We run the pallet flow in other companies' warehouses, and we build our own equipment for it. Too many hours go into forklifts shuttling between standing roller conveyors. I want our own AGV with a powered roller top that drives up alongside a conveyor and takes or hands over a pallet sideways, from either side. We'd build about 50 a year. Parts and labour should stay under 14,000 euros each.

Loads are 1000 kg, stacked up to 2 m high, mostly on 1100 x 1100 mm pallets, now and then on 800 or 1000 mm wide ones. The conveyors' roller tops are 455 mm above the floor, and we can shift those by 5 mm. Pallets arrive up to 40 mm off line. A handover should take 15 seconds at most, and nothing may roll off on the way. It should do at least 0.9 m/s, climb 3% ramps fully loaded, pass 1.8 m gates and turn round within a 2.4 m circle. Floors are dry indoor concrete, already laid with magnetic tape and RFID tags. People walk there, so ISO 3691-4 applies. It works eight-hour shifts and can top up while it waits. Our chargers are 48 V, so stay with that and under 2 kW continuous. Empty it must weigh less than 600 kg, or our tail lifts won't take it.

Our technicians look after these on site, so battery, drive wheels and electrics have to be reachable with the roller top in place. We have a general fabrication and machine shop: saws, lathes, mills, sheet cutting and folding, welding, coating, a few printers. Outside we can get castings, forgings, mouldings, extrusions, gears, springs, heat treatment, plating and circuit boards, and the usual catalogue drives and controls.

The designer's answer:

**What the pallet and the aisle ask for**

The load is 9.8 kN. On a centred 1100 mm pallet it rests on eleven rollers, but as it enters, half may sit on one. With about 500 kg of vehicle, 1.5 t moves. A 3% ramp then takes 0.44 kN, and rolling at 2% another 0.29 kN, so 0.73 kN in all. A caster that meets an edge is taken to see a quarter of the loaded weight, 3.7 kN.

**Turning inside 2.4 m**

One steered drive wheel at an end would be simplest. With the fixed axle 500 mm behind the middle, though, the far corner swings 1.2 m ahead of that axle and 0.8 m beside it, a 2.9 m circle. Two drive wheels at mid-length turn the body about its centre. A body 1400 x 1600 mm with 40 mm corners then sweeps 2.1 m. Four casters carry the weight, at 1020 x 1330 mm.

Drive wheels fixed rigidly among four casters would lose grip in any hollow. Each wheel therefore rides on a 12.7 mm S355 rocker, pivoted 280 mm from the wheel's axle, with a spring 505 mm from the pivot. The spring gives 790 N, so the tyre gets 790 x 505/280 = 1.4 kN plus some 0.2 kN of its own weight. Rubber buffers end the travel about 16 mm either way.

At a friction of 0.6 the two tyres pull 1.65 kN and brake with 2.3 kN, because the rocker's pivot, 75 mm up, unloads them when pulling and loads them when braking. The ramp needs 0.73/2 x 0.1 m = 37 N m a wheel. A 2.4 N m servo through 30:1 gives 65 N m at 90% efficiency, and 1.05 m/s at 3000 rpm. The reducers' bearings take 5 kN radially against about 2.3 kN at full spring travel.

If two casters carry everything that the drive wheels don't, each sees (14.7 - 3.2)/2 = 5.8 kN, or 590 kg, and 650 kg with both drive wheels in a hollow. A pallet against a raised blade sits 136 mm off the middle, which can bring the worse-loaded caster to about 750 kg there. I picked 750 kg twin-wheel casters, whose wheels can roll round each other as they swivel. An 800 mm pallet against the blade sits 286 mm off, though, which makes 650 + 1000 x 286/1330 = 865 kg, so the deck's control rolls each pallet back midway between the blades before the vehicle drives off. The pallet's length is 1336 mm, the distance from the entry beam to the far inner one, less the deck's travel between freeing the first and breaking the second. Each side then carries half, and no caster sees more than the 650 kg on the way.

**A tall stack under braking**

Take the load's centre 1.2 m above the rollers, worse than a 2 m stack, on an 1100 mm pallet against one rail. The righting moment about the leading casters is 9.8 x 0.42 + 5 x 0.45 - 3.2 x 0.45 = 4.9 kN m. The trailing casters lift at about 2.8 m/s². With a 2 m stack on an 800 mm pallet against the rail, they lift at about 2.2. The tyres can brake at only about 1.5 m/s².

**One motor for fifteen rollers**

A motor in every roller would mean fifteen motors and controllers, which the price won't carry. I use bought double-sprocket rollers, chained one to the next, and one 400 W servo. Moving a pallet takes about 490 N of rolling drag and 200 N to accelerate: 17.5 N m at the roller's radius, say 22 N m with chain losses. The drive gives 34 N m. The driver caps it at 45 N m, or 1.74 kN in the chain.

The 06B-1 chain sets the pitch at 109.25 mm: 11.5 links, less a little slack. Half a pallet on one 50.8 x 2.5 mm tube gives about 210 MPa, or 255 if it is only 800 mm wide, so the tube is drawn steel.

The roller shafts drop into slots in two laser-cut walls. The rear wall locates each shaft within 0.5 mm a side and lines up the sprockets. The front end floats 5 mm. The welded walls can thus stand 3 mm out of place without machining, which saves a large milling set-up.

**Guiding pallets in, and keeping them there**

Stainless rails leave a 1156 mm lane that opens to 1240 mm at both mouths. Five laser beams cross it 11 mm above the rollers, so they also find an 800 mm pallet. Sensors looking up between the rollers can miss a narrow pallet and serve as a second witness.

The deck brake alone can't hold the load, because one broken drive chain frees every roller. An air-driven stop would need a compressor. Instead a 12.7 mm steel blade rises 50 mm between the last two rollers at each side. A 25 mm crank lifts it and rests at dead centre at both ends, so no brake is needed.

A pallet at 0.27 m/s carries 35 J. A polyurethane cushion giving 12 mm should hold the blow to about 8 kN, to be tested. Acting 465 mm up, with the blade's foot at 200 and its support at 360, that puts 8 x 265/160 = 13 kN on the support. An acetal pad 240 mm long, backed by the edge of the S355 deck plate, takes it at about 13 MPa. Normally a beam slows the deck to 0.05 m/s 125 mm before contact.

**A frame that stays under the tail lift's limit**

A box of 6 mm plate has some 7.2 m² of wall, about 340 kg. A frame of S355 box tube on a 4.76 mm floor plate, with 1.9 mm skins and its covers, is estimated at 250 kg. At 50 a year no press tool or casting pattern pays, so nearly everything is sawn tube or laser-cut, folded sheet in a few gauges, welded and powder coated.

When a caster meets an edge, 3.7 kN at its axle would bend the seam between post and bearer with 3.7 x 0.257 = 0.95 kN m, about 120 MPa if the post stood alone. A 4.76 mm gusset therefore braces each post lengthwise to its bearer, and another of the same shape sideways to the side tube. Below the lengthwise one the post bends with 3.7 x 0.152 = 0.56 kN m, or 70 MPa.

Half the payload on an end tube between its bearers gives 0.96 kN m. With the roller wall welded on top, that is about 85 MPa. Machining is kept mostly for fits and round parts: the rocker's pivot hub is reamed after welding, because the seams shrink its bore. Bronze bushes pressed into it turn on a fixed, ground 42CrMo4 pin.

**Seeing people and finding the way**

A safety scanner stands on a nose that reaches 70 mm out of the leading face. Its axis is 20 mm ahead of the skin, so it looks along that whole face. The vehicle travels scanner first; backing and turning are slow and confined to marked zones. Four stop buttons act through a two-channel safety relay. Two tape sensors and a tag reader hang in floor windows on stainless strips.

**Power and cables**

A 48 V, 80 Ah lithium iron phosphate battery feeds the drives. Contacts in the leading face, rated 50 A, top it up while the vehicle waits. A 20 A converter makes 24 V for the controls. Cables run in two floor trays, with slack loops at the rockers and the door hinge.

**Assembly and service from outside**

The frame is welded, tapped and coated. Rockers and casters go in from below, then door, electrics, deck drive and stops, then covers, rollers, chains and rails. The battery comes last.

On site the battery slides out over the scanner. The electrics sit behind the front door. A drive wheel is unscrewed through its side hatch with the body jacked up, and drops out below. A rear hatch reaches the screws that clamp the deck drive, but its chain is tensioned from above, with the rear rail off.

**Check against the brief**

- 1000 kg: met by hand calculation in the end tubes, 85 MPa, or 110 with an 800 mm pallet against a rail, of 355. Not shown in the rollers: their 210 to 255 MPa reverses as they turn, so the tube's fatigue strength must be had from the maker, or its wall must grow. In a hollow an 800 mm pallet against a blade would put 865 kg on a 750 kg caster; with each pallet centred between the blades it is 650 kg at most on the way, to be tested. At a standstill the 865 kg remains, so the casters need a static rating above it, or heavier ones must go in. The 17 mm strip of rear skin between scanner notch and battery opening is to be tested under load.
- Pallets 800 to 1100 mm wide: met, though an 800 mm one may ride 178 mm off the middle.
- Conveyor height: met, 456.4 mm.
- 40 mm off line: the mouth allows 70 mm. Whether a full pallet dents the flared lip is to be tested.
- Handover from either side in 15 s: open at both sides; about 12 s by calculation, with 2 s for each of two blade strokes, 7.6 s of pallet travel and 0.4 s to finish centring (286 mm at 0.2 m/s² takes 2.4 s, begun as the second blade rises), to be timed.
- Nothing rolls off: blades at both sides; the 8 kN blow is to be tested.
- 2 m stack: met under braking.
- 0.9 m/s and 3%: met, 1.05 m/s and 37 of 65 N m.
- Gate and circle: met, 1606 mm over the hatch screws and 2.1 m.
- Tape and tags: sensors for both hang 30 mm up; their range and the tags' frequency are still to be matched to what is laid.
- 48 V, 2 kW: met, two wheels at 18 A plus controls make about 1.8 kW.
- Eight hours: 3.8 kWh allows 480 W on average, about what steady loaded driving takes; to be tested on a route. Topping up: 50 A returns an hour's 480 W in 12 minutes; whether the chargers' current and end voltage suit the pack is a question to the buyer.
- Under 600 kg: met by estimate, 450 to 515 kg, to be weighed.
- ISO 3691-4: to be tested, once the safety functions' performance levels and the scanner's fields for the loaded stopping distance are worked out.
- Service access: met.
- 14,000 euros: not costed, so open until parts and shop hours are priced. The single deck motor, unmachined walls and tool-free sheet work serve it.

Some weak spots remain. The wheel wells are open below, so it is for dry floors only. An emergency stop when empty may lift the trailing casters about 6 mm. That stays open: the wheel brakes must be weaker or bite in steps, with the loaded stop still short enough. A hard kerb strike loads the caster posts' seams heavily, even with their gussets. That one I don't accept untested, because a torn post would drop its corner 30 mm onto the floor at speed, and could throw goods off a 2 m stack: it needs a test on the first vehicle, before release.

design.py (build123d, millimetres) builds the pieces and their assembly, and ends with product, the parts list, where each made piece names the folder of its shop programs. Its other words: bodies: what moves as one, the first standing still; joins: how the copies of a body hold; joints: a tree, each at 0 in the pose drawn; stops: copies that meet at the end of a range; loops: pins that close a linkage; couples: gears, screws, belts and cables; rolls: how it runs on the floor; springs: their two ends; cables: drawn only; order: each copy with the way it comes from, and how far; show: about six seconds of the product at work; along: threaded on before the wire is fixed; carries: the load of its use; yearly: how many are made in a year; spec: the ratings, loads, sizes and flows of such a product; drives: what moves each axis; tools: tool points with their payload. Part 1 of 4:

FILE: design.py
"""Pallet AGV with a powered roller deck. It drives toward +X, scanner first, and hands its load over along Y.
Front is the operator's face, with the screen, at -X; rear is the face with the scanner."""
import math
from functools import cache

from build123d import *


# Stock gauges
THIN, SKIN, CLAMP_T, STRIP, PLATE, THICK, PAD, HEAVY = 1.52, 1.9, 2.28, 3.04, 4.76, 6.35, 9.53, 12.7
CLEAR = {3: 3.4, 4: 4.5, 5: 5.5, 6: 6.6, 8: 9, 10: 11}
RIVET_HOLE, RIVET_L = {4: 6, 5: 7, 8: 11}, {4: 11, 5: 11, 8: 16}  # flush rivet nuts
KEY_DEPTH = {4: 1.5, 5: 2, 6: 2.5}  # how far a DIN 6885 key of that width stands out of its shaft
EDGE_BREAK = 0.3  # sheets in reach of a hand that are too large to tumble are dressed with a flap disc before they are welded or coated

# Body
LENGTH, WIDTH, CORNER = 1400, 1600, 40
SKIRT = 30  # ground clearance
DECK, TOP = 360, 480
MOUTH = 620  # half the opening that the load passes
LEDGE = 22
FLOOR, FRAME_TOP, SKIN_TOP = SKIRT + PLATE, DECK - SKIN, TOP - SKIN
INSIDE_X, INSIDE_Y = LENGTH / 2 - SKIN, WIDTH / 2 - SKIN
VENT_COUNT, VENT_Z, VENT_PITCH, VENT_H, VENT_RUN = 7, 102, 9.5, 3.5, 3
BUTTON_Y, BUTTON_Z, WELL_D, WELL_WALL, WELL_DEPTH, BUTTON_HOLE = 727, 283, 62, 2, 12, 22.3
HATCH_W, HATCH_H, HATCH_Z, HATCH_GAP, HATCH_EDGE = 400, 230, 192, 1, 10
HATCH_HOLES = [(i * (HATCH_W / 2 - HATCH_EDGE), k * (HATCH_H / 2 - HATCH_EDGE)) for i in (-1, 0, 1) for k in (-1, 0, 1) if i or k]
LINK_WINDOW, LINK_WINDOW_Z, LINK_HOLES = (40, 8), 13, [(-18, -11), (18, -11)]

# Door
DOOR_W, DOOR_H, DOOR_Z, DOOR_GAP = 1154, 204, 199, 3
DOOR_DEPTH, DOOR_SWING = 21, 120
HINGE_IN, HINGE_Y, ROD_D, ROD_HOLE, ROD_OVER = 12, 555, 6.35, 6.38, 11  # hidden hinge
LUG_HOLE = 6.6  # 0.25 of play for lugs that the welding jig holds in line to 0.2; the latch end drops 1.5 in its gap of 3
CLIP_D, CLIP_T, WASHER_T = 5, 0.7, 1.6
CLIP_PLAY = 1  # the rod rests on its lower clip, and the upper one stands clear of the door's folded and coated flange
SCREEN_W, SCREEN_H, SCREEN_UP = 196, 126, 15
SCREEN_CUT, SCREEN_HOLES = (172, 102), [(i * 91, k * 56) for i in (-1, 1) for k in (-1, 1)]
LATCH_Y, LATCH_W, LATCH_H = -528, 26, 84
LATCH_CUT, LATCH_DEPTH = (20, 72), 18
SPINDLE_UP, SPINDLE_SQUARE, TONGUE_REACH, TONGUE_PLAY, LATCH_HOLES = 18, 8, 52, 0.6, [(0, -2), (0, -22)]
STAY_L, STAY_Z, STAY_PIN, STAY_PLAY, SHOULDER, BOSS_D = 600, 283, 8, 0.4, 8, 15.875  # door stay
STAY_PIVOT, STAY_SLOT_IN = Vector(350, 28), 5.5  # from the hinge, along the door and inward

# Frame of box tube
TUBE, TUBE_LOW, TUBE_DEEP, TUBE_WALL, TUBE_R = 50.8, 38.1, 76.2, 3, 6
END_X, CROSS_X, SIDE_Y, ROCKER_Y = INSIDE_X - TUBE / 2, 215, 772, 665
UNDER = FRAME_TOP - TUBE_LOW
SIDE_HALF, CROSS_HALF, END_HALF = END_X - TUBE / 2, SIDE_Y - TUBE_LOW / 2, INSIDE_Y - 1 - TUBE / 2
BEARER_L = SIDE_HALF - CROSS_X - TUBE / 2
BEARER_X = SIDE_HALF - BEARER_L / 2
END_POST_Y, INNER_POST_Y, BAY_HALF = 610, 330, CROSS_HALF - ROCKER_Y
POST_FACE = END_POST_Y - TUBE / 2
LIFT_X, LIFT_Y, LIFT_PAD_W, LIFT_THREAD = 585, 710, 44, 12  # for four DIN 580 eye bolts, with the rails off; a toe jack goes under the end posts

# Deck plates
LID_X, LID_Y, SEAM = 218, 499, 1
COVER_Y = WIDTH / 2 - LEDGE - SEAM
LID_SCREW_X, LID_SCREW_YS, STOP_SCREW_YS = 206, (-440, 0, 440), (522, 700)
COVER_SCREW_X, COVER_SCREW_YS, BEARER_SCREW_XS = 229, (-400, 0, 400), (300, 600)
COVER_HOLES = [(COVER_SCREW_X, y) for y in COVER_SCREW_YS] + [(x, s * ROCKER_Y) for x in BEARER_SCREW_XS for s in (-1, 1)]
STRIP_X, STRIP_W, STRIP_SCREW_DX, STRIP_SCREW_Y = 504, 88, 26, 770
STRIP_HOLES = [(i * STRIP_SCREW_DX, k * STRIP_SCREW_Y) for i in (-1, 1) for k in (-1, 1)]
EYE_TOP, EYE_BRACKET_W, EYE_LEG_X, EYE_D, EYE_L, EYE_PROUD, GROMMET_HOLE = 426, 32, 28, 12, 45, 12, 10

# Roller deck: bought double-sprocket rollers. Chain and teeth to ISO 606, 06B-1
LINK, CHAIN_ROLLER, TOOTH_W, TEETH, TIP_D, SEAT_R, FLANK = 9.525, 6.35, 5.3, 17, 55.3, 3.25, 27.5
TOOTH_RELIEF, TOOTH_RELIEF_H = 1.2, 3.5  # the drive sprocket's teeth narrow toward their tips, and lead the chain's plates on
PITCH_R = LINK / 2 / math.sin(math.pi / TEETH)
ROLLERS, ROLLER_PITCH, ROLLER_Z = 15, 109.25, 431  # 11.5 links less 0.3 of slack; the outer chains pass the skin by 3.3
ROLLER_YS = [(k - (ROLLERS - 1) / 2) * ROLLER_PITCH for k in range(ROLLERS)]
EYE_YS = [ROLLER_YS[k] + ROLLER_PITCH / 2 for k in (1, 4, 7, 10)]
ROLLER_D, TUBE_HALF, WEB_X = 50.8, 622, 664
ROLLER_WALL = 2.5
HEAD_L, HEAD_COLLAR, HEAD_SPIGOT, HUB_D, HEAD_BORE, BEARING_W = 38, 4, 8, 41, 32, 12
IDLE_L = 33  # the plain head
ROWS = (14, 30)  # tooth rows, from the end of the tube
SHAFT_D, SHAFT_FLATS, SHAFT_HALF, SHAFT_PLAY = 17, 14, 676, 0.4  # its flats drop into the walls' slots
WALL_PLAY, IDLE_FLOAT = 0.5, 5  # the shaft straddles the rear wall, which lines the sprockets up, and floats in the front one: the welded walls may be 3 out either way
WALL_HALF, WALL_NOTCH, RAIL_LEDGE, KEEPER_X = 797, (70, 54), (18, 1516), 671
GUARD_HALF, GUARD_NOTCH, GUARD_HORN, COMB_X = 797, 56, 5, MOUTH + 2.5  # chain guard
TAB, TAB_SCREW_X = (26, 24), 634  # tapped tabs on the end tubes, clear of the roller walls
GUARD_HOLES = [(TAB_SCREW_X, ROLLER_YS[k] + ROLLER_PITCH / 2) for k in (1, 5, 7, 11, 13)]
RAIL_W, RAIL_LIP, RAIL_TAPER, RAIL_SCREW_IN = 122, 21, 72, 14
RAIL_RELIEF, RAIL_END_RELIEF = 1, 6  # the lips' corners are left unwelded
RAIL_SCREW_YS = [k * 187 for k in range(-4, 5)]

# Five laser beams cross the lane from under the front rail, 11 above the rollers, and see a load of any width. The outer two guard
# the mouths, the next two slow the deck 125 before a cushion (it needs 76), and with the middle one they find any load over 560 long
BEAM_YS, BEAM_X, BEAM_BODY, BEAM_PAD, BEAM_WINDOW = (-776, -560, 0, 560, 776), 635, (20, 31, 12), (20, 36), (20, 6)
BEAM_HOLES, BEAM_Z = [(0, -12.7), (0, 12.7)], SKIN_TOP - PLATE - BEAM_BODY[2] / 2
BEAM_LEADS = [(608, ROLLER_YS[k] + ROLLER_PITCH / 2) for k in (1, 2, 7, 11, 12)]  # where their leads pass the deck cover

# Deck drive: one chain of 64 links round the motor's sprocket and two rollers
DRIVEN, DECK_RATIO, DRIVE_SPAN = 9, 30, 17.75 * LINK
DRIVE_DROP = math.sqrt(DRIVE_SPAN**2 - (ROLLER_PITCH / 2) ** 2)
DRIVE_X, DRIVE_Y, DRIVE_Z = 612, ROLLER_YS[DRIVEN] + ROLLER_PITCH / 2, ROLLER_Z - DRIVE_DROP
DRIVE_PILOT, DRIVE_PCD, DRIVE_SHAFT, DRIVE_KEY, DRIVE_L, DRIVE_ADJUST = 70, 100, 20, 6, 110, 8
DRIVE_HUB_L, DRIVE_SET_Z = 13, 6
DRIVE_HUB_X = TUBE_HALF + ROWS[0] - TOOTH_W / 2 - DRIVE_HUB_L
BRACKET_W, BRACKET_TOP, BRACKET_RIB, DRIVE_FLANGE, DRIVE_FLANGE_T = 156, 338, 45, 90, 12
JACK_X, JACK_L = DRIVE_X - DRIVE_FLANGE_T / 2, 30  # the jack screw tightens the chain and takes its pull
CHAIN_SLOT, CHAIN_SLOT_AT = (22, 150), (TUBE_HALF + ROWS[0], DRIVE_Y)
DRIVE_HATCH, DRIVE_OPENING, DRIVE_HATCH_Z = (194, 110), (150, 90), 272
CASE_HALF, CASE_LOW = BRACKET_W / 2 + THIN, 224
DRIVE_HATCH_HOLES = [(i * 86, k * 35) for i in (-1, 1) for k in (-1, 1)]
SMALL_SERVO = dict(frame=60, pilot=50, pcd=70, shaft=14, key_w=5, length=140)

# Traction. The body stands on four casters, and a sprung rocker presses each drive wheel down with 1.6 kN.
# With 1000 kg, 1.2 m high, at one rail the casters stay down to 2.8 m/s2; the drives give 2.5 at their peak and the brakes 1.6.
# The tyres grip with 1.65 kN pulling and 2.3 kN braking; a 3% slope at full load takes 0.7 kN.
# Each caster has two narrow wheels that roll round each other, and a long trail: at full load it swings with 15 N m, or 250 N.
# Pulling away with all four crosswise takes 1.2 kN, rolling included.
WHEEL_R, TYRE_W, RIM_D, RIM_BORE, RIM_BACK, WEB_T, WHEEL_PILOT, WHEEL_PCD = 100, 50, 150, 134, 10, 12, 40, 60
WHEEL_RATIO, REDUCER_D, REDUCER_PCD, REDUCER_FLANGE, REDUCER_BACK, REDUCER_NOSE = 30, 100, 122, 12, 70, 58
LARGE_SERVO = dict(frame=80, pilot=70, pcd=90, shaft=19, key_w=6, length=175)
PIVOT_X, PIVOT_Z, ROCK, ROCKER_R, ROCKER_EYE, TAIL_DEPTH = -280, 75, 3.2, 72, 36, 40  # a long, low arm: braking adds a fifth to the wheel's load
PIN_D, PIN_HEAD, BUSH_D, BUSH_L, BUSH_FLANGE, PIVOT_HUB_D, PIVOT_HUB_L = 20, 4, 25, 22, 3, 44.45, 80
SEAT_T, SEAT_R_OUT, SEAT_H, SEAT_FOOT, SEAT_FOOT_T, SEAT_BOLT_X = 25, 25, 75, 104, 16, 40
END_PLAY = 0.2  # set by the seats, in their bolt holes
SEAT_Y = PIVOT_HUB_L / 2 + BUSH_FLANGE + END_PLAY + SEAT_T / 2
PIN_L = 2 * SEAT_Y + SEAT_T + 2
PIVOT_PAD, PIVOT_PAD_X, PIVOT_PAD_Z = (150, 2 * BAY_HALF), 18, PIVOT_Z + SEAT_H
SPRING_X, SPRING_Y, SPRING_D, SPRING_WIRE, SPRING_COILS, SPRING_FREE, SPRING_L = 225, 693, 63, 7, 11, 214, 150  # 12.3 N/mm, 790 N as fitted
CUP_D, CUP_T, CUP_SPIGOT, CUP_SPIGOT_L, CUP_BORE, STEM_D = 68, 10, 47, 9, 24, 32
TIE_D, TIE_L, TIE_THREAD, TIE_THREAD_L, TIE_WASHER_T, BUFFER_D, BUFFER_H, BUFFER_GAP = 16, 100, 12, 18, 3, 34, 10, 29
SPRING_Z, STEM_L = WHEEL_R + CUP_T, SPRING_L - CUP_SPIGOT_L - BUFFER_GAP - BUFFER_H
CASTER_X, CASTER_H, CASTER_R, CASTER_W, CASTER_TRAIL, CASTER_PLATE, CASTER_PLATE_T, CASTER_WELL = 510, 155, 62.5, 32, 60, (110, 135), 7, 125
CASTER_TRACK = CASTER_W + 4
CASTER_HOLES = [(i * 40, k * 52.5) for i in (-1, 1) for k in (-1, 1)]  # the usual 105 x 80 of a heavy caster's plate
SEAT_HOLES = [(i * SEAT_BOLT_X, k * SEAT_Y) for i in (-1, 1) for k in (-1, 1)]

# Load stops: a crank lifts each blade between dead centres. A beam slows the deck to 0.05 m/s before the pallet
# meets a blade, and the deck then rolls it back midway between the blades, clear of both, before the vehicle drives off.
BLADE_Y, BLADE_W, BLADE_T, BLADE_TOP = 712, 285, HEAVY, 447
BLADE_BOTTOM, BLADE_ARCH, ARCH_Z = 150, 112, 116  # its two legs straddle the drive wheel
BLADE_HOLES = [(s * 118, -30) for s in (-1, 1)]  # by these it is screwed down for milling and hung for coating
CUSHION, CUSHION_DOWN = (210, 32, 20), 16  # on the load's side; it gives 12 and holds a blow at full deck speed to about 8 kN
THROW, CRANK_Z, FOLLOWER_D, FOLLOWER_PLAY, FOLLOWER_SHANK = 25, 295, 16, 0.2, 8
MOUNT_Y, MOUNT_X, MOUNT_BOTTOM, CHEEK_L, CHEEK_TIP = -28.5, 184, 196, 164, 38  # from the blade's middle plane
GUIDE_W, GUIDE_D, GUIDE_H, GUIDE_Z, GROOVE, GUIDE_PLAY, GUIDE_SCREW_X, GUIDE_SCREW_DZ = 45, 42, 154, 276, 14, 0.8, 152, 61
THRUST_L, THRUST_W, THRUST_T, THRUST_TONGUE, THRUST_PLAY = 240, 26, 12, (6, 5), 0.3
THRUST_Y, THRUST_HOLES = BLADE_T / 2 + THRUST_PLAY, [(x, 24) for x in (-90, 0, 90)]
TENON_XS, TENON_W, TENON_PLAY = (-100, 100), 30, 0.3  # the bracket's tenons line its guides up with that pad
STOP_SHAFT, STOP_KEY, STOP_PILOT, STOP_PCD, STOP_MOTOR_L = 12, 4, 28, 45, 150
CRANK_T, CRANK_HUB, CRANK_TIP, CRANK_GAP = 16, 15, 9, 2
CRANK_KEY_PLAY = 0.06  # keyway 4 D10, the sliding fit of DIN 6885: the crank slips over any h9 key, and its set screw locks it
FLAG_W, FLAG_LOW, FLAG_HIGH, SWITCH_X, SWITCH_GAP, SWITCH_LAP = 36, 250, 305, 85, 2, 4  # each switch sees metal only in the last 4 mm of its end of the stroke
SWITCH_SPOTS = [(SWITCH_X, FLAG_HIGH + SWITCH_LAP), (-SWITCH_X, FLAG_LOW + 2 * THROW - SWITCH_LAP)]

# Electrics
BATTERY, BATTERY_FACE, BATTERY_Y, SHELF_Z, BATTERY_EAR = (560, 340, 150), 610, -50, 162, (3, 26)  # it slides out over the scanner, through a hatch
TRAY_W, TRAY_LIP, TRAY_END, LUG_W = BATTERY[1] + 8, 70, BATTERY_FACE - BATTERY_EAR[0], 26
TRAY_POSTS = [(x, BATTERY_Y + s * 145) for x in (110, 370) for s in (-1, 1)]
TRAY_WINDOW, TRAY_WINDOW_XS = (200, 220), (220, 460)
EAR_Y, EAR_ZS = (TRAY_W + LUG_W) / 2, (20, 55)
BATTERY_OPENING, BATTERY_HATCH = (400, 156), (444, 176)
BATTERY_HATCH_Z, BATTERY_HATCH_HOLES = SHELF_Z - SKIN + BATTERY_OPENING[1] / 2, [(i * 211, k * 60) for i in (-1, 1) for k in (-1, 1)]
DUCT_Y, DUCT_W, DUCT_H, DUCT_HALF = 383, 50, 40, 400
PANEL_X, PANEL_HALF, PANEL_LOW, PANEL_HIGH, PANEL_LEG, PANEL_FOOT, PANEL_LIP, PANEL_Z = -470, 520, 95, 312, 90, 32, 25, 215
PANEL_FEET = [(x, s * (PANEL_HALF - 20)) for x in (42, 74) for s in (-1, 1)]
STUDS = [(PANEL_X + x, y) for x, y in PANEL_FEET]
UNIT_H, UNIT_FLANGE, UNIT_SCREW, PLUG_OUT = 150, 4, 69, 22
DRIVER_YS, CONVERTER_Y, CONTROLLER_Y = {"left": -450, "right": 450, "deck": 335}, -335, 210
RAIL_Y, DIN_L, DIN_SCREW, DIN_H = -159, 248, 100, 84
SMALL_BREAKER_Y, BREAKER_Y, PRECHARGE_Y, CONTACTOR_Y, TERMINAL_Y, RELAY_Y, FUSES_Y = -273, -254, -235, -201, -150, -101, -57
UNIT_YS = [*DRIVER_YS.values(), CONVERTER_Y, CONTROLLER_Y]
BOARD_Y, BOARD, BOARD_T, STANDOFF, STANDOFF_D = 53, (160, 140), 1.6, 12, 4.2
BOARD_HOLES = [(i * 75, k * 65) for i in (-1, 0, 1) for k in (-1, 1)]
BOARD_PLUGS = {
    "supply": (-62, -58), "left stop": (-38, -58), "right stop": (-12, -58), "wheel brakes": (20, -58), "deck brake": (46, -58),
    "controller": (47, 55), "safety": (2, 5), "service": (70, -30), "stop buttons": (52, 26),
}
SENSOR_PLUGS = [(-62 + 14 * (k % 6), 55 - 17 * (k // 6)) for k in range(17)]
TAPE_XS, TAG_X, TAPE, TAG_READER, READER_H, READER_SCREW_Y, READER_PLUG = (-580, 470), -100, (30, 150), (50, 130), 25, 30, (0, 52, 37)
READER_WINDOW, CARRIER, CARRIER_STUD_Y = (130, 250), (30, 296), 137  # the readers hang on stainless strips, 40 to 50 clear of the steel floor
READER_HOLES = [(0, -READER_SCREW_Y), (0, READER_SCREW_Y)]
CARRIER_STUDS = [(x, s * CARRIER_STUD_Y) for x in (*TAPE_XS, TAG_X) for s in (-1, 1)]
SCANNER_X = LENGTH / 2 + 20  # its axis stands ahead of the skin and the charging plate, so it looks along the whole leading face
NOSE_OUT, NOSE_W, NOSE_R, NOSE_LAP, NOTCH_R = 70, 180, 45, 30, 6  # a nose of the floor plate carries it, and a brow of the same outline shields it
SCANNER_PLUG_Z, SCANNER_PLUG_Y, SCANNER_PLUG_X, M12_PLUG_L = 36, 20, -48, 42
HOOD_X, HOOD_HALF, HOOD_TOP, HOOD_HOLE = 610, 100, 145, 20  # an M12 plug passes the holes, and has room behind the scanner
SCANNER_HOLES = [(i * 25, k * 25) for i in (-1, 1) for k in (-1, 1)]
CHARGE_Y, CHARGE_Z, CHARGE_WINDOW = -430, 150, (100, 30)
CHARGE_HOLES = [(i * 70, k * 25) for i in (-1, 1) for k in (-1, 1)]
ANTENNA_Y, ANTENNA_Z, SPEAKER_AT, SPEAKER_HOLES = 440, 270, (-655, -755), [(-20, 0), (20, 0)]
CONTROL_YS, CONTROL_Z = {"key": -335, "reset": -390, "release": -445, "socket": -510}, 270

X, Y, Z = Vector(1, 0, 0), Vector(0, 1, 0), Vector(0, 0, 1)
SUB = Mode.SUBTRACT


def at_x(x):
    return Plane.YZ.offset(x)


def at_y(y):
    return Plane.XZ.offset(-y)


def at_z(z):
    return Plane.XY.offset(z)


def polar(pcd, count, start=0):
    return [(pcd / 2 * math.cos(a), pcd / 2 * math.sin(a)) for a in (math.radians(start + 360 * k / count) for k in range(count))]


def circles(d, points, plane=Plane.XY):
    with BuildSketch(plane) as sketch:
        with Locations(*points):
            Circle(d / 2)
    return sketch.sketch


def window(size, at=(0, 0), r=0, plane=Plane.XY):
    with BuildSketch(plane) as sketch:
        with Locations(at):
            RectangleRounded(*size, r) if r else Rectangle(*size)
    return sketch.sketch


def half_section(points):
    """The half section of a turned piece, from (diameter, z) points."""
    with BuildSketch(Plane.XZ) as sketch:
        Polygon(*[(d / 2, z) for d, z in points], align=None)
    return sketch.sketch


def beside(points, gap):
    """The line that runs a gap to the left of the points."""
    line = [Vector(p) for p in points]
    left = [Z.cross((b - a).normalized()) for a, b in zip(line, line[1:])]
    return [p + (m + n) * (gap / (1 + m.dot(n))) for p, m, n in zip(line, [left[0], *left], [*left, left[-1]])]


def bent(points, t, plane=Plane.XY, r=None):
    """The section of a bent sheet: the points run along one face, the metal lies to their left. Inside radius t."""
    r, near, far = r or t, [Vector(p) for p in points], beside(points, t)
    with BuildSketch(plane) as sketch:
        Polygon(*[(p.X, p.Y) for p in near + far[::-1]], align=None)
        for k in range(1, len(near) - 1):
            turns_left = (near[k] - near[k - 1]).cross(near[k + 1] - near[k]).Z > 0
            for corner, radius in zip((near[k], far[k]), (r + t, r) if turns_left else (r, r + t)):
                fillet(sketch.vertices().sort_by_distance(corner)[0], radius)
    return sketch.sketch


def lip(a, b, depth, t):
    """The section, at a, of a flange folded down from the edge a to b of a plate that lies to its left under z = 0."""
    out = (Vector(b) - Vector(a)).normalized().cross(Z)
    return bent([(2 * t, -depth), (2 * t, 0), (-t, 0)], t, Plane(Vector(a), x_dir=out, z_dir=out.cross(Z)))


def dressed(blank, t, shortest=0):
    """A sheet with its cut edges broken on both sides. Holes for screws, studs and rivet nuts stay square."""
    with BuildPart() as sheet:
        add(blank)
        sides = [face for face in sheet.faces() if face.area > t / 2 * sum(edge.length for edge in face.edges())]
        rims = [edge for face in sides for edge in face.edges() if not (edge.is_closed and edge.radius < 5)]
        chamfer([edge for edge in rims if rims.count(edge) == 1 and edge.length > shortest], EDGE_BREAK)
    return sheet.part


def box_section(w, h, plane):
    with BuildSketch(plane) as sketch:
        RectangleRounded(w, h, TUBE_R)
        RectangleRounded(w - 2 * TUBE_WALL, h - 2 * TUBE_WALL, TUBE_R - TUBE_WALL, mode=SUB)
    return sketch.sketch


def hexagon(across_flats, z):
    with BuildSketch(at_z(z)) as sketch:
        RegularPolygon(across_flats / 2, 6, major_radius=False)
    return sketch.sketch


def keyway(shaft, key, start=0, play=0):
    """DIN 6885 keyway in a hub, along +X."""
    depth = shaft / 2 + KEY_DEPTH[key] + 0.3
    return window((depth, key + play), (depth / 2, 0), plane=at_z(start))


def key(shaft, width, start):
    """The section of a DIN 6885 key in its shaft, along +X."""
    top = shaft / 2 + KEY_DEPTH[width]
    return window((top, width - 0.04), (top / 2, 0), plane=at_z(start))


# ---------------------------------------------------------------- frame


def nose():
    """The outline of the scanner's shelf and brow."""
    with BuildSketch() as outline:
        with Locations((LENGTH / 2 - NOSE_LAP, 0)):
            Rectangle(NOSE_LAP + NOSE_OUT, NOSE_W, align=(Align.MIN, Align.CENTER))
        fillet(outline.vertices().group_by(Axis.X)[-1], NOSE_R)
    return outline.sketch


def base_plate_blank():
    seat_well, wheel_well, motor_well, spring_well, arm_slot = (130, 166), (212, 200), (112, 185), (84, 92), (SPRING_X - PIVOT_X, 32)
    wheel_well_y, motor_well_y, rod_access = 689, 507, 9  # a wheel is drawn off its pilot inside the well, and drops out of it
    with BuildPart() as plate:
        with BuildSketch():
            RectangleRounded(2 * INSIDE_X, 2 * INSIDE_Y, CORNER - SKIN)
            add(nose())
            for side in (-1, 1):  # rockers and casters go in from below
                with Locations((-CASTER_X, side * ROCKER_Y), (CASTER_X, side * ROCKER_Y)):
                    Circle(CASTER_WELL, mode=SUB)
                with Locations(((PIVOT_X + SPRING_X) / 2, side * ROCKER_Y)):
                    Rectangle(*arm_slot, mode=SUB)
                with Locations((PIVOT_X, side * ROCKER_Y)):
                    RectangleRounded(*seat_well, 20, mode=SUB)
                with Locations((SPRING_X, side * (SPRING_Y - 6))):
                    RectangleRounded(*spring_well, 5, mode=SUB)
                with Locations((0, side * wheel_well_y)):
                    RectangleRounded(*wheel_well, 5, mode=SUB)
                with Locations((0, side * motor_well_y)):
                    RectangleRounded(*motor_well, 10, mode=SUB)
            with Locations(*[(x, 0) for x in (*TAPE_XS, TAG_X)]):
                RectangleRounded(*READER_WINDOW, 10, mode=SUB)
        extrude(amount=PLATE)
        for d, points in (
            (6, STUDS + CARRIER_STUDS),
            (CLEAR[5], [(SCANNER_X + x, y) for x, y in SCANNER_HOLES] + [(SPEAKER * Pos(p)).position for p in SPEAKER_HOLES]),
            (rod_access, [(HINGE_IN - LENGTH / 2, HINGE_Y)]),
        ):
            extrude(circles(d, [(Vector(p).X, Vector(p).Y) for p in points]), PLATE, mode=SUB)
    return plate.part


def make_base_plate():
    return dressed(base_plate_blank(), PLATE)


def post(length, depth=TUBE):
    with BuildPart() as tube:
        extrude(box_section(TUBE, depth, Plane.XY), length)
    return tube.part


def make_post():
    return post(UNDER - FLOOR)


def make_side_post():
    return post(FRAME_TOP - TUBE_DEEP - FLOOR, TUBE_LOW)


def make_pivot_post():
    return post(UNDER - PIVOT_PAD_Z - PAD)


def make_caster_post():
    return post(UNDER - CASTER_H - PAD)


def make_spring_post():
    return post(UNDER - SPRING_Z - SPRING_L - CUP_T)


def make_tray_post():
    return post(SHELF_Z - SKIN - FLOOR)


def make_gusset():
    """x from the face of its post, y from the underside of the frame."""
    reach, height, toe, heel = CROSS_HALF - ROCKER_Y - TUBE / 2, 105, 30, 20
    with BuildPart() as gusset:
        with BuildSketch():
            Polygon((0, 0), (0, -height), (heel, -height), (reach, -toe), (reach, 0), align=None)
        extrude(amount=PLATE / 2, both=True)
    return gusset.part


def make_side_tube():
    with BuildPart() as tube:
        extrude(box_section(TUBE_LOW, TUBE_DEEP, Plane.YZ), SIDE_HALF, both=True)
        strip_screws = [(s * STRIP_X + x, y - SIDE_Y) for x, y in STRIP_HOLES if y > 0 for s in (-1, 1)]
        extrude(circles(RIVET_HOLE[5], strip_screws), TUBE_DEEP, mode=SUB)
    return tube.part


def make_end_tube():
    with BuildPart() as tube:
        extrude(box_section(TUBE, TUBE_LOW, Plane.XZ), END_HALF + TUBE, both=True)
        for end in (-1, 1):  # mitred to clear the round corners of the skin
            split(bisect_by=Plane((0, end * END_HALF, 0), z_dir=(1, end, 0)), keep=Keep.BOTTOM)
    return tube.part


def make_cover_tab():
    """x from the face of the end tube, y along it."""
    with BuildPart() as tab:
        extrude(window(TAB, (-TAB[0] / 2, 0)), -PAD)
        extrude(circles(5, [(TAB_SCREW_X - SIDE_HALF, 0)]), -PAD, mode=SUB)
    return tab.part


def make_lifting_pad():
    """Spans from a bearer to the side tube."""
    near, far = ROCKER_Y + TUBE / 2 - LIFT_Y, CROSS_HALF - LIFT_Y
    with BuildPart() as pad:
        extrude(window((LIFT_PAD_W, far - near), (0, (near + far) / 2)), -HEAVY)
        extrude(circles(LIFT_THREAD, [(0, 0)]), -HEAVY, mode=SUB)
    return pad.part


def make_cross_tube():
    with BuildPart() as tube:
        extrude(box_section(TUBE, TUBE_LOW, Plane.XZ), CROSS_HALF, both=True)
        inner = LID_SCREW_X - CROSS_X
        extrude(circles(RIVET_HOLE[5], [(inner, y) for y in LID_SCREW_YS] + [(COVER_SCREW_X - CROSS_X, y) for y in COVER_SCREW_YS]), TUBE_LOW, mode=SUB)
        extrude(circles(RIVET_HOLE[8], [(inner, s * y) for s in (-1, 1) for y in STOP_SCREW_YS]), TUBE_LOW, mode=SUB)
    return tube.part


def make_bearer():
    with BuildPart() as tube:
        extrude(box_section(TUBE, TUBE_LOW, Plane.YZ), BEARER_L / 2, both=True)
        extrude(circles(RIVET_HOLE[5], [(x - BEARER_X, 0) for x in BEARER_SCREW_XS]), TUBE_LOW, mode=SUB)
    return tube.part


def make_pivot_pad():
    with BuildPart() as pad:
        extrude(window(PIVOT_PAD, (PIVOT_PAD_X, 0), 5), PAD)
        extrude(circles(10, SEAT_HOLES), PAD, mode=SUB)
    return pad.part


def make_caster_pad():
    with BuildPart() as pad:
        extrude(window(CASTER_PLATE, r=12), PAD)
        extrude(circles(10, CASTER_HOLES), PAD, mode=SUB)
    return pad.part


def make_scanner_hood():
    """Closes the scanner's recess off from the inside."""
    back, half = HOOD_X + 2 * SKIN, HOOD_HALF - 2 * SKIN
    corners = [Vector(INSIDE_X, half), Vector(back, half), Vector(back, -half), Vector(INSIDE_X, -half)]
    with BuildPart() as hood:
        extrude(window((INSIDE_X - back, 2 * half), ((INSIDE_X + back) / 2, 0)), -SKIN)
        for a, b in zip(corners, corners[1:]):
            extrude(lip(a, b, HOOD_TOP - FLOOR, SKIN), (b - a).length, dir=b - a)
        extrude(circles(HOOD_HOLE, [(s * SCANNER_PLUG_Y, FLOOR + SCANNER_PLUG_Z - HOOD_TOP) for s in (-1, 1)], at_x(HOOD_X)), SKIN, mode=SUB)
    return hood.part


def make_scanner_brow():
    """Laps under the hood's roof."""
    with BuildPart() as brow:
        extrude(nose(), -PLATE)
    return brow.part


def make_chain_case():
    """Shuts in the drive sprocket and its chain. Its walls tie the drive bracket to the end tube, against the chain's pull."""
    front, top, shelf = DRIVE_X - 30, FRAME_TOP - 2, DRIVE_X + PLATE + 2
    with BuildPart() as case:
        extrude(bent([(-CASE_HALF, top), (-CASE_HALF, CASE_LOW), (CASE_HALF, CASE_LOW), (CASE_HALF, top)], THIN, at_x(front)), INSIDE_X - front, dir=X)
        with BuildSketch(Plane.XZ):
            with Locations((SIDE_HALF - 1, UNDER)):  # round the end tube
                Rectangle(TUBE + 1, TUBE_LOW, align=Align.MIN)
            with Locations((front, CASE_LOW)):  # round the bracket
                Rectangle(shelf - front, 6, align=Align.MIN)
        extrude(amount=CASE_HALF, both=True, mode=SUB)
    return case.part


def trough(width, height, t, plane):
    return bent([(-width / 2, height), (-width / 2, 0), (width / 2, 0), (width / 2, height)], t, plane)


def make_battery_tray():
    """Its tongue lies on the sill of the battery hatch."""
    back, tongue = BATTERY_FACE - BATTERY[0], LENGTH / 2 - 0.5 - TRAY_END
    with BuildPart() as tray:
        extrude(trough(TRAY_W, TRAY_LIP + SKIN, SKIN, at_x(back)), TRAY_END - back, dir=X)
        extrude(window((tongue, TRAY_W - 20), (TRAY_END + tongue / 2, 0)), SKIN)
        for x in TRAY_WINDOW_XS:  # air reaches the battery from below
            extrude(window(TRAY_WINDOW, (x, 0), 20), SKIN, mode=SUB)
    return tray.part


def make_battery_lug():
    """y up from the tray's floor."""
    foot = 5
    with BuildPart() as lug:
        extrude(window((LUG_W, TRAY_LIP - foot), (0, (TRAY_LIP + foot) / 2)), -THICK)
        extrude(circles(6, [(0, z) for z in EAR_ZS]), -THICK, mode=SUB)
    return lug.part


def make_cable_tray():
    with BuildPart() as tray:
        extrude(trough(DUCT_W, DUCT_H, THIN, Plane.XZ), DUCT_HALF, both=True)
    return tray.part


# ---------------------------------------------------------------- skin


def end_wrap():
    """The plan section of an end skin: its outer face on x = 0, its two ears toward +X."""
    ear = LENGTH / 2 - MOUTH
    return bent([(ear, WIDTH / 2), (0, WIDTH / 2), (0, -WIDTH / 2), (ear, -WIDTH / 2)], SKIN, at_z(SKIRT), CORNER - SKIN)


def front_skin_blank():
    reach = CORNER + VENT_RUN
    with BuildPart() as skin:
        extrude(end_wrap(), SKIN_TOP - SKIRT, dir=Z)
        extrude(window((DOOR_W + 2 * DOOR_GAP, DOOR_H + 2 * DOOR_GAP), (0, DOOR_Z), 2, Plane.YZ), SKIN, mode=SUB)
        extrude(circles(WELL_D, [(-BUTTON_Y, BUTTON_Z), (BUTTON_Y, BUTTON_Z)], Plane.YZ), SKIN, mode=SUB)
        with Locations(*[(0, -WIDTH / 2, VENT_Z + k * VENT_PITCH) for k in range(VENT_COUNT)]):  # speaker slots round the corner
            Box(2 * reach, 2 * reach, VENT_H, mode=SUB)
    return skin.part


def make_front_skin():
    return dressed(front_skin_blank(), SKIN)


def rear_skin_blank():
    with BuildPart() as skin:
        extrude(end_wrap(), SKIN_TOP - SKIRT, dir=Z)
        extrude(circles(WELL_D, [(-BUTTON_Y, BUTTON_Z), (BUTTON_Y, BUTTON_Z)], Plane.YZ), SKIN, mode=SUB)
        extrude(window((NOSE_W + 2 * (SEAM + NOTCH_R), 2 * (HOOD_TOP - SKIN - SKIRT)), (0, SKIRT), NOTCH_R, Plane.YZ), SKIN, mode=SUB)  # the scanner stands out of this notch
        extrude(window(CHARGE_WINDOW, (-CHARGE_Y, CHARGE_Z), 4, Plane.YZ), SKIN, mode=SUB)
        extrude(circles(CLEAR[5], [(u - CHARGE_Y, v + CHARGE_Z) for u, v in CHARGE_HOLES], Plane.YZ), SKIN, mode=SUB)
        extrude(circles(BUTTON_HOLE, [(-ANTENNA_Y, ANTENNA_Z), *[(-y, CONTROL_Z) for y in CONTROL_YS.values()]], Plane.YZ), SKIN, mode=SUB)  # antenna and controls
        extrude(window(BATTERY_OPENING, (-BATTERY_Y, BATTERY_HATCH_Z), 3, Plane.YZ), SKIN, mode=SUB)  # battery and deck drive come out here
        extrude(circles(RIVET_HOLE[5], [(u - BATTERY_Y, v + BATTERY_HATCH_Z) for u, v in BATTERY_HATCH_HOLES], Plane.YZ), SKIN, mode=SUB)
        extrude(window(DRIVE_OPENING, (-DRIVE_Y, DRIVE_HATCH_Z), 15, Plane.YZ), SKIN, mode=SUB)  # to tension the drive chain
        extrude(circles(RIVET_HOLE[5], [(u - DRIVE_Y, v + DRIVE_HATCH_Z) for u, v in DRIVE_HATCH_HOLES], Plane.YZ), SKIN, mode=SUB)
    return skin.part


def make_rear_skin():
    return dressed(rear_skin_blank(), SKIN)


def side_skin_blank():
    with BuildPart() as skin:
        extrude(bent([(0, SKIRT), (0, DECK), (-LEDGE, DECK)], SKIN, Plane.YZ), MOUTH, both=True)
        extrude(window((HATCH_W + 2 * HATCH_GAP, HATCH_H + 2 * HATCH_GAP), (0, HATCH_Z), 3 + HATCH_GAP, Plane.XZ), SKIN, mode=SUB)
    return skin.part


def make_side_skin():
    return dressed(side_skin_blank(), SKIN)


def make_hatch_frame():
    with BuildPart() as frame:
        with BuildSketch():
            RectangleRounded(HATCH_W + 3 * HATCH_EDGE, HATCH_H + 3 * HATCH_EDGE, 5)
            RectangleRounded(HATCH_W - 4 * HATCH_EDGE, HATCH_H - 4 * HATCH_EDGE, 5, mode=SUB)
        extrude(amount=-PLATE)
        extrude(circles(5, HATCH_HOLES), -PLATE, mode=SUB)
    return frame.part


def hatch_blank():
    with BuildPart() as hatch:
        with BuildSketch():
            RectangleRounded(HATCH_W, HATCH_H, 3)
            with Locations((0, LINK_WINDOW_Z)):
                SlotOverall(*LINK_WINDOW, mode=SUB)
        extrude(amount=SKIN)
        extrude(circles(CLEAR[5], HATCH_HOLES), SKIN, mode=SUB)
        extrude(circles(CLEAR[4], LINK_HOLES), SKIN, mode=SUB)
    return hatch.part


def make_hatch():
    return dressed(hatch_blank(), SKIN)


def make_drive_hatch():
    with BuildPart() as hatch:
        extrude(window(DRIVE_HATCH, r=6), SKIN)
        extrude(circles(CLEAR[5], DRIVE_HATCH_HOLES), SKIN, mode=SUB)
    return hatch.part


def battery_hatch_blank():
    with BuildPart() as hatch:
        extrude(window(BATTERY_HATCH, r=6), SKIN)
        extrude(circles(CLEAR[5], BATTERY_HATCH_HOLES), SKIN, mode=SUB)
    return hatch.part


def make_battery_hatch():
    return dressed(battery_hatch_blank(), SKIN)


def make_button_well():
    outer, back = WELL_D + 2 * WELL_WALL, -WELL_DEPTH - WELL_WALL
    with BuildPart() as well:
        revolve(half_section([(WELL_D, 0), (outer, 0), (outer, back), (BUTTON_HOLE, back), (BUTTON_HOLE, -WELL_DEPTH), (WELL_D, -WELL_DEPTH)]), Axis.Z)
    return well.part


def cover_blank(chain_slot):
    width = WEB_X - LID_X - 2 * SEAM
    with BuildPart() as cover:
        with BuildSketch():
            with Locations((LID_X + SEAM + width / 2, 0)):
                RectangleRounded(width, 2 * COVER_Y, 2)
            if chain_slot:
                with Locations(CHAIN_SLOT_AT):
                    RectangleRounded(*CHAIN_SLOT, 5, mode=SUB)
                with Locations((JACK_X, DRIVE_Y)):  # for the jack screw's key
                    Circle(6, mode=SUB)
            else:
                with Locations(*BEAM_LEADS):
                    Circle(GROMMET_HOLE / 2, mode=SUB)
            with Locations((LIFT_X, -LIFT_Y), (LIFT_X, LIFT_Y)):
                Circle(LIFT_THREAD / 2 + 2, mode=SUB)
        extrude(amount=SKIN)
        extrude(circles(CLEAR[5], COVER_HOLES + GUARD_HOLES + [(STRIP_X + x, y) for x, y in STRIP_HOLES]), SKIN, mode=SUB)
        extrude(circles(2 * GROMMET_HOLE, [(STRIP_X, y) for y in EYE_YS]), SKIN, mode=SUB)
    return cover.part


def make_front_cover():
    return dressed(cover_blank(chain_slot=False), SKIN)


def make_rear_cover():
    return dressed(cover_blank(chain_slot=True), SKIN)


def make_battery_lid():
    with BuildPart() as lid:
        extrude(window((2 * LID_X, 2 * LID_Y), r=2), SKIN)
        extrude(circles(CLEAR[5], [(s * LID_SCREW_X, y) for s in (-1, 1) for y in LID_SCREW_YS]), SKIN, mode=SUB)
    return lid.part


def sensor_strip_blank():
    with BuildPart() as strip:
        extrude(window((STRIP_W, WIDTH - 2), r=2), STRIP)
        extrude(circles(CLEAR[5], STRIP_HOLES), STRIP, mode=SUB)
        extrude(circles(GROMMET_HOLE, [(0, y) for y in EYE_YS]), STRIP, mode=SUB)
    return strip.part


def make_sensor_strip():
    return dressed(sensor_strip_blank(), STRIP)


def make_sensor_bracket():
    height, nose = EYE_TOP - DECK - STRIP, 16
    with BuildPart() as bracket:
        extrude(bent([(EYE_LEG_X, 0), (EYE_LEG_X, height), (-nose, height)], STRIP, Plane.XZ), EYE_BRACKET_W / 2, both=True)
        extrude(circles(EYE_D, [(0, 0)]), height, mode=SUB)  # M12 x 1
    return bracket.part


# ---------------------------------------------------------------- door: x along it, y up, z out of the front


def make_door():
    u, v = DOOR_W / 2 - 2 * THIN, DOOR_H / 2 - 2 * THIN
    corners = [Vector(-u, -v), Vector(u, -v), Vector(u, v), Vector(-u, v)]
    with BuildPart() as door:
        extrude(window((2 * u, 2 * v)), -THIN)
        for a, b in zip(corners, corners[1:] + corners[:1]):
            extrude(lip(a, b, DOOR_DEPTH, THIN), (b - a).length, dir=b - a)
        extrude(window(SCREEN_CUT, (0, SCREEN_UP), 2), -THIN, mode=SUB)
        extrude(circles(CLEAR[4], [(x, y + SCREEN_UP) for x, y in SCREEN_HOLES]), -THIN, mode=SUB)
        extrude(window(LATCH_CUT, (-LATCH_Y, 0), 1), -THIN, mode=SUB)
        extrude(circles(ROD_HOLE, [(-HINGE_Y, -HINGE_IN)], Plane.XZ), DOOR_H, both=True, mode=SUB)
    return door.part


def make_hinge_lug():
    front, back, toe = HINGE_IN - SKIN - 0.5, 12, 14
    with BuildPart() as lug:
        with BuildSketch() as outline:
            Polygon((-front, -toe), (back, -toe), (back, POST_FACE - HINGE_Y), (-front, POST_FACE - HINGE_Y), align=None)
            fillet(outline.vertices().group_by(Axis.Y)[0], 4)
            Circle(LUG_HOLE / 2, mode=SUB)
        extrude(amount=PLATE)
    return lug.part


ROD_HALF, ROD_GROOVE, ROD_GROOVE_W = DOOR_H / 2 + ROD_OVER, DOOR_H / 2 - THIN - CLIP_PLAY / 2, 0.8


def make_hinge_rod():
    half = [(ROD_D, ROD_GROOVE - ROD_GROOVE_W), (CLIP_D, ROD_GROOVE - ROD_GROOVE_W), (CLIP_D, ROD_GROOVE), (ROD_D, ROD_GROOVE), (ROD_D, ROD_HALF - 0.8), (ROD_D - 1.6, ROD_HALF), (0, ROD_HALF)]
    with BuildPart() as rod:
        revolve(half_section([(d, -z) for d, z in half[::-1]] + half), Axis.Z)
    return rod.part


JAMB = (20, 80)


def make_door_jamb():
    with BuildPart() as jamb:
        extrude(window(JAMB), -STRIP)
    return jamb.part


def make_latch_clamp():
    half, back, width = LATCH_CUT[1] / 2 + 5, -LATCH_DEPTH - CLAMP_T, 24
    with BuildPart() as clamp:
        extrude(bent([(-half, -THIN), (-half, back), (half, back), (half, -THIN)], CLAMP_T, Plane.YZ), width / 2, both=True)
        extrude(circles(15, [(0, SPINDLE_UP)]), back, mode=SUB)
        extrude(circles(CLEAR[4], LATCH_HOLES), back, mode=SUB)
    return clamp.part


def make_latch_tongue():
    width = 20
    with BuildPart() as tongue:
        with BuildSketch():
            with Locations(((TONGUE_REACH - width / 2) / 2, 0)):
                RectangleRounded(TONGUE_REACH + width / 2, width, 8)
            Rectangle(SPINDLE_SQUARE + 0.2, SPINDLE_SQUARE + 0.2, mode=SUB)
        extrude(amount=-PLATE)
    return tongue.part


def stay_slide(swing):
    """How far from the hinge the stay's pin stands in its slot."""
    pivot = STAY_PIVOT.rotate(Axis.Z, swing)
    return pivot.X + math.sqrt(STAY_L**2 - (pivot.Y - STAY_SLOT_IN) ** 2)


def make_stay_rail():
    """Stiffens the door; the end of its slot is the door's stop. x from the hinge along the door, y inward."""
    start, end, depth, face = 20, 985, 28, THIN - HINGE_IN
    near, far = stay_slide(DOOR_SWING) + STAY_PLAY / 2, stay_slide(0) + 4
    with BuildPart() as rail:
        with BuildSketch() as outline:
            Polygon((start, face), (end, face), (end, face + depth), (start, face + depth), align=None)
            fillet(outline.vertices().group_by(Axis.Y)[-1], 12)
            with Locations(((near + far) / 2, STAY_SLOT_IN)):
                SlotCenterToCenter(far - near, STAY_PIN + STAY_PLAY, mode=SUB)
        extrude(amount=THICK)
    return rail.part


def make_stay_bar():
    with BuildPart() as bar:
        with BuildSketch():
            with Locations((STAY_L / 2, 0)):
                SlotCenterToCenter(STAY_L, 20)
            Circle((STAY_PIN + STAY_PLAY) / 2, mode=SUB)
        extrude(amount=THICK)
        extrude(circles(6, [(STAY_L, 0)]), THICK, mode=SUB)
    return bar.part


BOSS_L, BOSS_THREAD = UNDER - STAY_Z - SHOULDER, 13


def make_stay_boss():
    with BuildPart() as boss:
        extrude(circles(BOSS_D, [(0, 0)]), BOSS_L)
        extrude(circles(6, [(0, 0)]), BOSS_THREAD, mode=SUB)
    return boss.part


# ---------------------------------------------------------------- roller deck


def make_roller_wall():
    """The flats of the rollers' shafts drop into its slots. Its ends are welded to the skin, and hold the ears off the chains."""
    height, width, lead_in = SKIN_TOP - FRAME_TOP, SHAFT_FLATS + SHAFT_PLAY, 2
    axis = ROLLER_Z - FRAME_TOP + SHAFT_PLAY / 2
    with BuildSketch() as slot:
        Circle((SHAFT_D + SHAFT_PLAY) / 2)
        Rectangle(width, 2 * SHAFT_D, mode=Mode.INTERSECT)
        Rectangle(width, height - axis, align=(Align.CENTER, Align.MIN))
        with Locations((0, height - axis)):
            Trapezoid(width + 2 * lead_in, lead_in, 45, align=(Align.CENTER, Align.MIN), rotation=180)
    with BuildPart() as wall:
        with BuildSketch():
            Rectangle(2 * WALL_HALF, height, align=(Align.CENTER, Align.MIN))
            with Locations(*[(y, axis) for y in ROLLER_YS]):
                add(slot.sketch, mode=SUB)
            with Locations(*[(y + ROLLER_PITCH / 2, height) for y in ROLLER_YS[:-1]]):  # notched where it carries nothing
                RectangleRounded(WALL_NOTCH[0], 2 * WALL_NOTCH[1], 10, mode=SUB)
        extrude(amount=PLATE)
    return wall.part

def make_shaft_keeper():
    """Hangs under a guide rail, and keeps the shafts down in their slots. y up from the rollers' axes."""
    top, low = SKIN_TOP - ROLLER_Z, SHAFT_D / 2 + SHAFT_PLAY
    with BuildPart() as keeper:
        extrude(window((2 * ROLLER_YS[-1] + ROLLER_D, top - low), (0, (top + low) / 2)), SKIN)
    return keeper.part


def make_rail_ledge():
    with BuildPart() as ledge:
        extrude(window(RAIL_LEDGE, (-RAIL_LEDGE[0] / 2, 0)), -THICK)
        extrude(circles(5, [(SKIN - RAIL_SCREW_IN, y) for y in RAIL_SCREW_YS]), -THICK, mode=SUB)
    return ledge.part


def chain_guard_blank():
    """Stands between the lane and the chains; its foot catches their oil."""
    height, axis = SKIN_TOP - DECK - 2, ROLLER_Z - DECK
    with BuildPart() as guard:
        extrude(bent([(MOUTH, height), (MOUTH, 0), (WEB_X - SEAM, 0)], THIN, Plane.XZ), GUARD_HALF, both=True)
        with BuildSketch(at_x(MOUTH)):
            with Locations(*[(y, height) for y in ROLLER_YS]):
                SlotCenterToCenter(2 * (height - axis), GUARD_NOTCH, rotation=90)
            with Locations((-GUARD_HALF, height), (GUARD_HALF, height)):  # beside the outer rollers the skin closes the gap
                Rectangle(GUARD_NOTCH, 2 * (height - axis + GUARD_HORN))
        extrude(amount=THIN, mode=SUB)
        extrude(window(CHAIN_SLOT, CHAIN_SLOT_AT, 5), THIN, mode=SUB)
        extrude(circles(CLEAR[5], GUARD_HOLES), THIN, mode=SUB)
    return guard.part


def make_chain_guard():
    return dressed(chain_guard_blank(), THIN)


def make_guard_comb():
    """Hangs under the rear rail, and closes the guard's slots above the rollers. y up from the rollers' axes."""
    top, low = SKIN_TOP - ROLLER_Z, GUARD_HORN
    with BuildPart() as comb:
        extrude(window((2 * WALL_HALF, top - low), (0, (top + low) / 2)), SKIN)
        extrude(circles(GUARD_NOTCH, [(y, 0) for y in ROLLER_YS]), SKIN, mode=SUB)
    return comb.part


def rail_blank(beams=()):
    half, mouth = WIDTH / 2, MOUTH - LENGTH / 2
    edge = beside([(mouth, half), (-RAIL_W, half - RAIL_TAPER), (-RAIL_W, RAIL_TAPER - half), (mouth, -half)], 2 * SKIN)
    for end, inner in ((0, 1), (3, 2)):  # the folds run out at the ends of the rail
        edge[end] = edge[inner] + (edge[end] - edge[inner]) * ((half - abs(edge[inner].Y)) / abs(edge[end].Y - edge[inner].Y))
    with BuildPart() as rail:
        with BuildSketch() as top:
            Polygon(*[(p.X, p.Y) for p in edge], (0, -half), (0, half), align=None)
            fillet(top.vertices().group_by(Axis.X)[-1], CORNER)
        extrude(amount=SKIN, dir=-Z)
        for a, b, first, last in zip(edge, edge[1:], (RAIL_END_RELIEF, RAIL_RELIEF, RAIL_RELIEF), (RAIL_RELIEF, RAIL_RELIEF, RAIL_END_RELIEF)):
            way = (b - a).normalized()
            extrude(lip(a + way * first, b, RAIL_LIP, SKIN), (b - a).length - first - last, dir=way)
            out = way.cross(Z)
            start = a + out * (1.5 * SKIN) + Z * (BEAM_Z - TOP)  # in the middle of the lip's thickness
            for y in (y for y in beams if b.Y < y < a.Y):
                with BuildSketch(Plane(start + way * ((y - start.Y) / way.Y), x_dir=way, z_dir=out)):
                    SlotOverall(*BEAM_WINDOW)
                extrude(amount=SKIN, both=True, mode=SUB)
        extrude(circles(CLEAR[5], [(-RAIL_SCREW_IN, y) for y in RAIL_SCREW_YS]), -SKIN, mode=SUB)
    return rail.part


def make_guide_rail():
    return dressed(rail_blank(), SKIN, shortest=RAIL_END_RELIEF + 1)  # the break is left off the bend reliefs


def make_beam_rail():
    """The front rail, with a window in its lip for each beam."""
    return dressed(rail_blank(BEAM_YS), SKIN, shortest=RAIL_END_RELIEF + 1)


def make_beam_pad():
    with BuildPart() as pad:
        extrude(window(BEAM_PAD, r=2), PLATE)
        extrude(circles(3, BEAM_HOLES), PLATE, mode=SUB)
    return pad.part


FLANK_FOOT = (PITCH_R - SEAT_R * math.sin(math.radians(FLANK)), SEAT_R * math.cos(math.radians(FLANK)))


def tooth_ring(z):
    """A row of sprocket teeth about height z, with a gap on +X."""
    x, y = FLANK_FOOT
    x_out, y_out = x + 4 * math.cos(math.radians(FLANK)), y + 4 * math.sin(math.radians(FLANK))
    with BuildSketch(at_z(z)) as ring:
        Circle(TIP_D / 2)
        Circle(HUB_D / 2 - 1, mode=SUB)
        with PolarLocations(PITCH_R, TEETH):
            Circle(SEAT_R, mode=SUB)
        with PolarLocations(0, TEETH):
            Polygon((x, -y), (x_out, -y_out), (x_out, y_out), (x, y), align=None, mode=SUB)
    return ring.sketch


DRIVE_SPROCKET_L = DRIVE_HUB_L + TOOTH_W
DRIVE_BORE = [(DRIVE_SHAFT + 1, 0), (DRIVE_SHAFT, 0.5), (DRIVE_SHAFT, DRIVE_SPROCKET_L)]
DRIVE_RELIEFS = [[(TIP_D - 2 * TOOTH_RELIEF_H, z), (TIP_D, z + way * TOOTH_RELIEF)] for z, way in ((DRIVE_HUB_L, 1), (DRIVE_SPROCKET_L, -1))]


def make_drive_sprocket():
    with BuildPart() as sprocket:
        revolve(half_section([(HUB_D - 1, 0), (HUB_D, 0.5), (HUB_D, DRIVE_SPROCKET_L), *DRIVE_BORE[::-1]]), Axis.Z)
        extrude(tooth_ring(DRIVE_HUB_L + TOOTH_W / 2), TOOTH_W / 2, both=True)
        for foot, tip in DRIVE_RELIEFS:  # side relief to ISO 606
            revolve(half_section([foot, tip, (TIP_D, foot[1])]), Axis.Z, mode=SUB)
        extrude(keyway(DRIVE_SHAFT, DRIVE_KEY), DRIVE_SPROCKET_L, mode=SUB)
        extrude(circles(5, [(0, DRIVE_SET_Z)], Plane.YZ), HUB_D, mode=SUB)
    return sprocket.part


def make_drive_bracket():
    half, bend = BRACKET_W / 2, 7
    with BuildPart() as bracket:
        extrude(bent([(-BRACKET_RIB, -half), (PLATE, -half), (PLATE, half), (-BRACKET_RIB, half)], PLATE, r=bend), BRACKET_TOP - FLOOR, dir=Z)
        with BuildSketch(Plane.YZ):  # slots to tension the chain; a crowfoot spanner reaches the bolts behind it
            with Locations((0, DRIVE_Z - FLOOR)):
                SlotCenterToCenter(DRIVE_ADJUST, DRIVE_PILOT + 0.5, rotation=90)
                with Locations(*polar(DRIVE_PCD, 4, 45)):
                    SlotCenterToCenter(DRIVE_ADJUST, CLEAR[6], rotation=90)
        extrude(amount=PLATE, mode=SUB)
    return bracket.part


def make_jack_bridge():
    """Caps the drive bracket. Its screw presses the reducer down."""
    with BuildPart() as bridge:
        extrude(window((40, BRACKET_W - 4), (-6, 0), 3), PAD)
        extrude(circles(8, [(0, 0)]), PAD, mode=SUB)
    return bridge.part


# ---------------------------------------------------------------- traction


def rocker_blank():
    """In its own plane: the wheel's axis is the origin, y is up. The spring stands on its tail."""
    pivot, tail_start, tail_end = Vector(PIVOT_X, PIVOT_Z - WHEEL_R), SPRING_X - CUP_D / 2 - 6, SPRING_X + 26

    def tangent(point, r, side):
        """Where the line from a circle of radius r about that point touches the boss."""
        return point.normalized().rotate(Axis.Z, side * math.degrees(math.acos((ROCKER_R - r) / point.length)))

    over, under = (tangent(pivot, ROCKER_EYE, side) for side in (-1, 1))
    knee, heel = Vector(tail_start, 0), Vector(tail_end, -TAIL_DEPTH)
    with BuildPart() as rocker:
        with BuildSketch():
            with BuildLine():
                back = Polyline(tangent(knee, 0, 1) * ROCKER_R, knee, (tail_end, 0), heel, tangent(heel, 0, -1) * ROCKER_R)
                RadiusArc(back @ 1, under * ROCKER_R, ROCKER_R)
                Line(under * ROCKER_R, pivot + under * ROCKER_EYE)
                RadiusArc(pivot + under * ROCKER_EYE, pivot + over * ROCKER_EYE, ROCKER_EYE)
                Line(pivot + over * ROCKER_EYE, over * ROCKER_R)
                RadiusArc(over * ROCKER_R, back @ 0, ROCKER_R)
            make_face()
            Circle(REDUCER_D / 2 + 0.1, mode=SUB)
            with Locations(pivot):
                Circle(PIVOT_HUB_D / 2 + 0.1, mode=SUB)
        extrude(amount=HEAVY / 2, both=True)
        extrude(circles(8, polar(REDUCER_PCD, 8, 22.5)), HEAVY, both=True, mode=SUB)
    return rocker.part


def make_rocker():
    return dressed(rocker_blank(), HEAVY)


CUP_OUTSIDE = [(CUP_SPIGOT - 2, CUP_SPIGOT_L), (CUP_SPIGOT, CUP_SPIGOT_L - 1), (CUP_SPIGOT, 0), (CUP_D, 0), (CUP_D, -CUP_T)]
STEM_OUTSIDE = [(STEM_D - 1, STEM_L), (STEM_D, STEM_L - 0.5), (STEM_D, CUP_SPIGOT_L), *CUP_OUTSIDE]
STEM_THREAD_L = TIE_THREAD_L + 4


def make_spring_seat():
    with BuildPart() as seat:
        revolve(half_section([(CUP_BORE, CUP_SPIGOT_L), *CUP_OUTSIDE, (CUP_BORE, -CUP_T)]), Axis.Z)
    return seat.part


def make_spring_guide():
    """The spring's upper seat. Its stem takes the shoulder screw on which the rocker's two buffers sit."""
    with BuildPart() as guide:
        revolve(half_section([(0, STEM_L), *STEM_OUTSIDE, (0, -CUP_T)]), Axis.Z)
        extrude(circles(TIE_THREAD, [(0, 0)], at_z(STEM_L)), -STEM_THREAD_L, mode=SUB)
    return guide.part


def make_wheel_spring():
    with BuildPart() as spring:
        with BuildSketch():
            Circle(SPRING_D / 2)
            Circle(SPRING_D / 2 - SPRING_WIRE, mode=SUB)
        extrude(amount=SPRING_L)
    return spring.part


def make_pivot_hub():
    half = PIVOT_HUB_L / 2
    with BuildPart() as hub:
        with BuildSketch():
            Circle(PIVOT_HUB_D / 2)
            Circle(BUSH_D / 2, mode=SUB)
        extrude(amount=half, both=True)
        chamfer(hub.edges().filter_by(GeomType.CIRCLE), 0.5)
    return hub.part


BUSH_OUTSIDE = [(BUSH_D - 1, BUSH_L), (BUSH_D + 0.06, BUSH_L - 1), (BUSH_D + 0.06, 0), (36, 0), (36, -BUSH_FLANGE)]
BUSH_INSIDE = [(PIN_D + 1, BUSH_L), (PIN_D, BUSH_L - 0.5), (PIN_D, -BUSH_FLANGE)]


def make_pivot_bush():
    with BuildPart() as bush:
        revolve(half_section(BUSH_OUTSIDE + BUSH_INSIDE[::-1]), Axis.Z)
    return bush.part


PIN_OUTSIDE = [(PIN_D - 2, PIN_L), (PIN_D - 0.08, PIN_L - 1.5), (PIN_D - 0.08, 0), (25, 0), (25, -PIN_HEAD)]


def make_pivot_pin():
    with BuildPart() as pin:
        revolve(half_section([(0, PIN_L), *PIN_OUTSIDE, (0, -PIN_HEAD)]), Axis.Z)
    return pin.part


SEAT_FILLET = 7
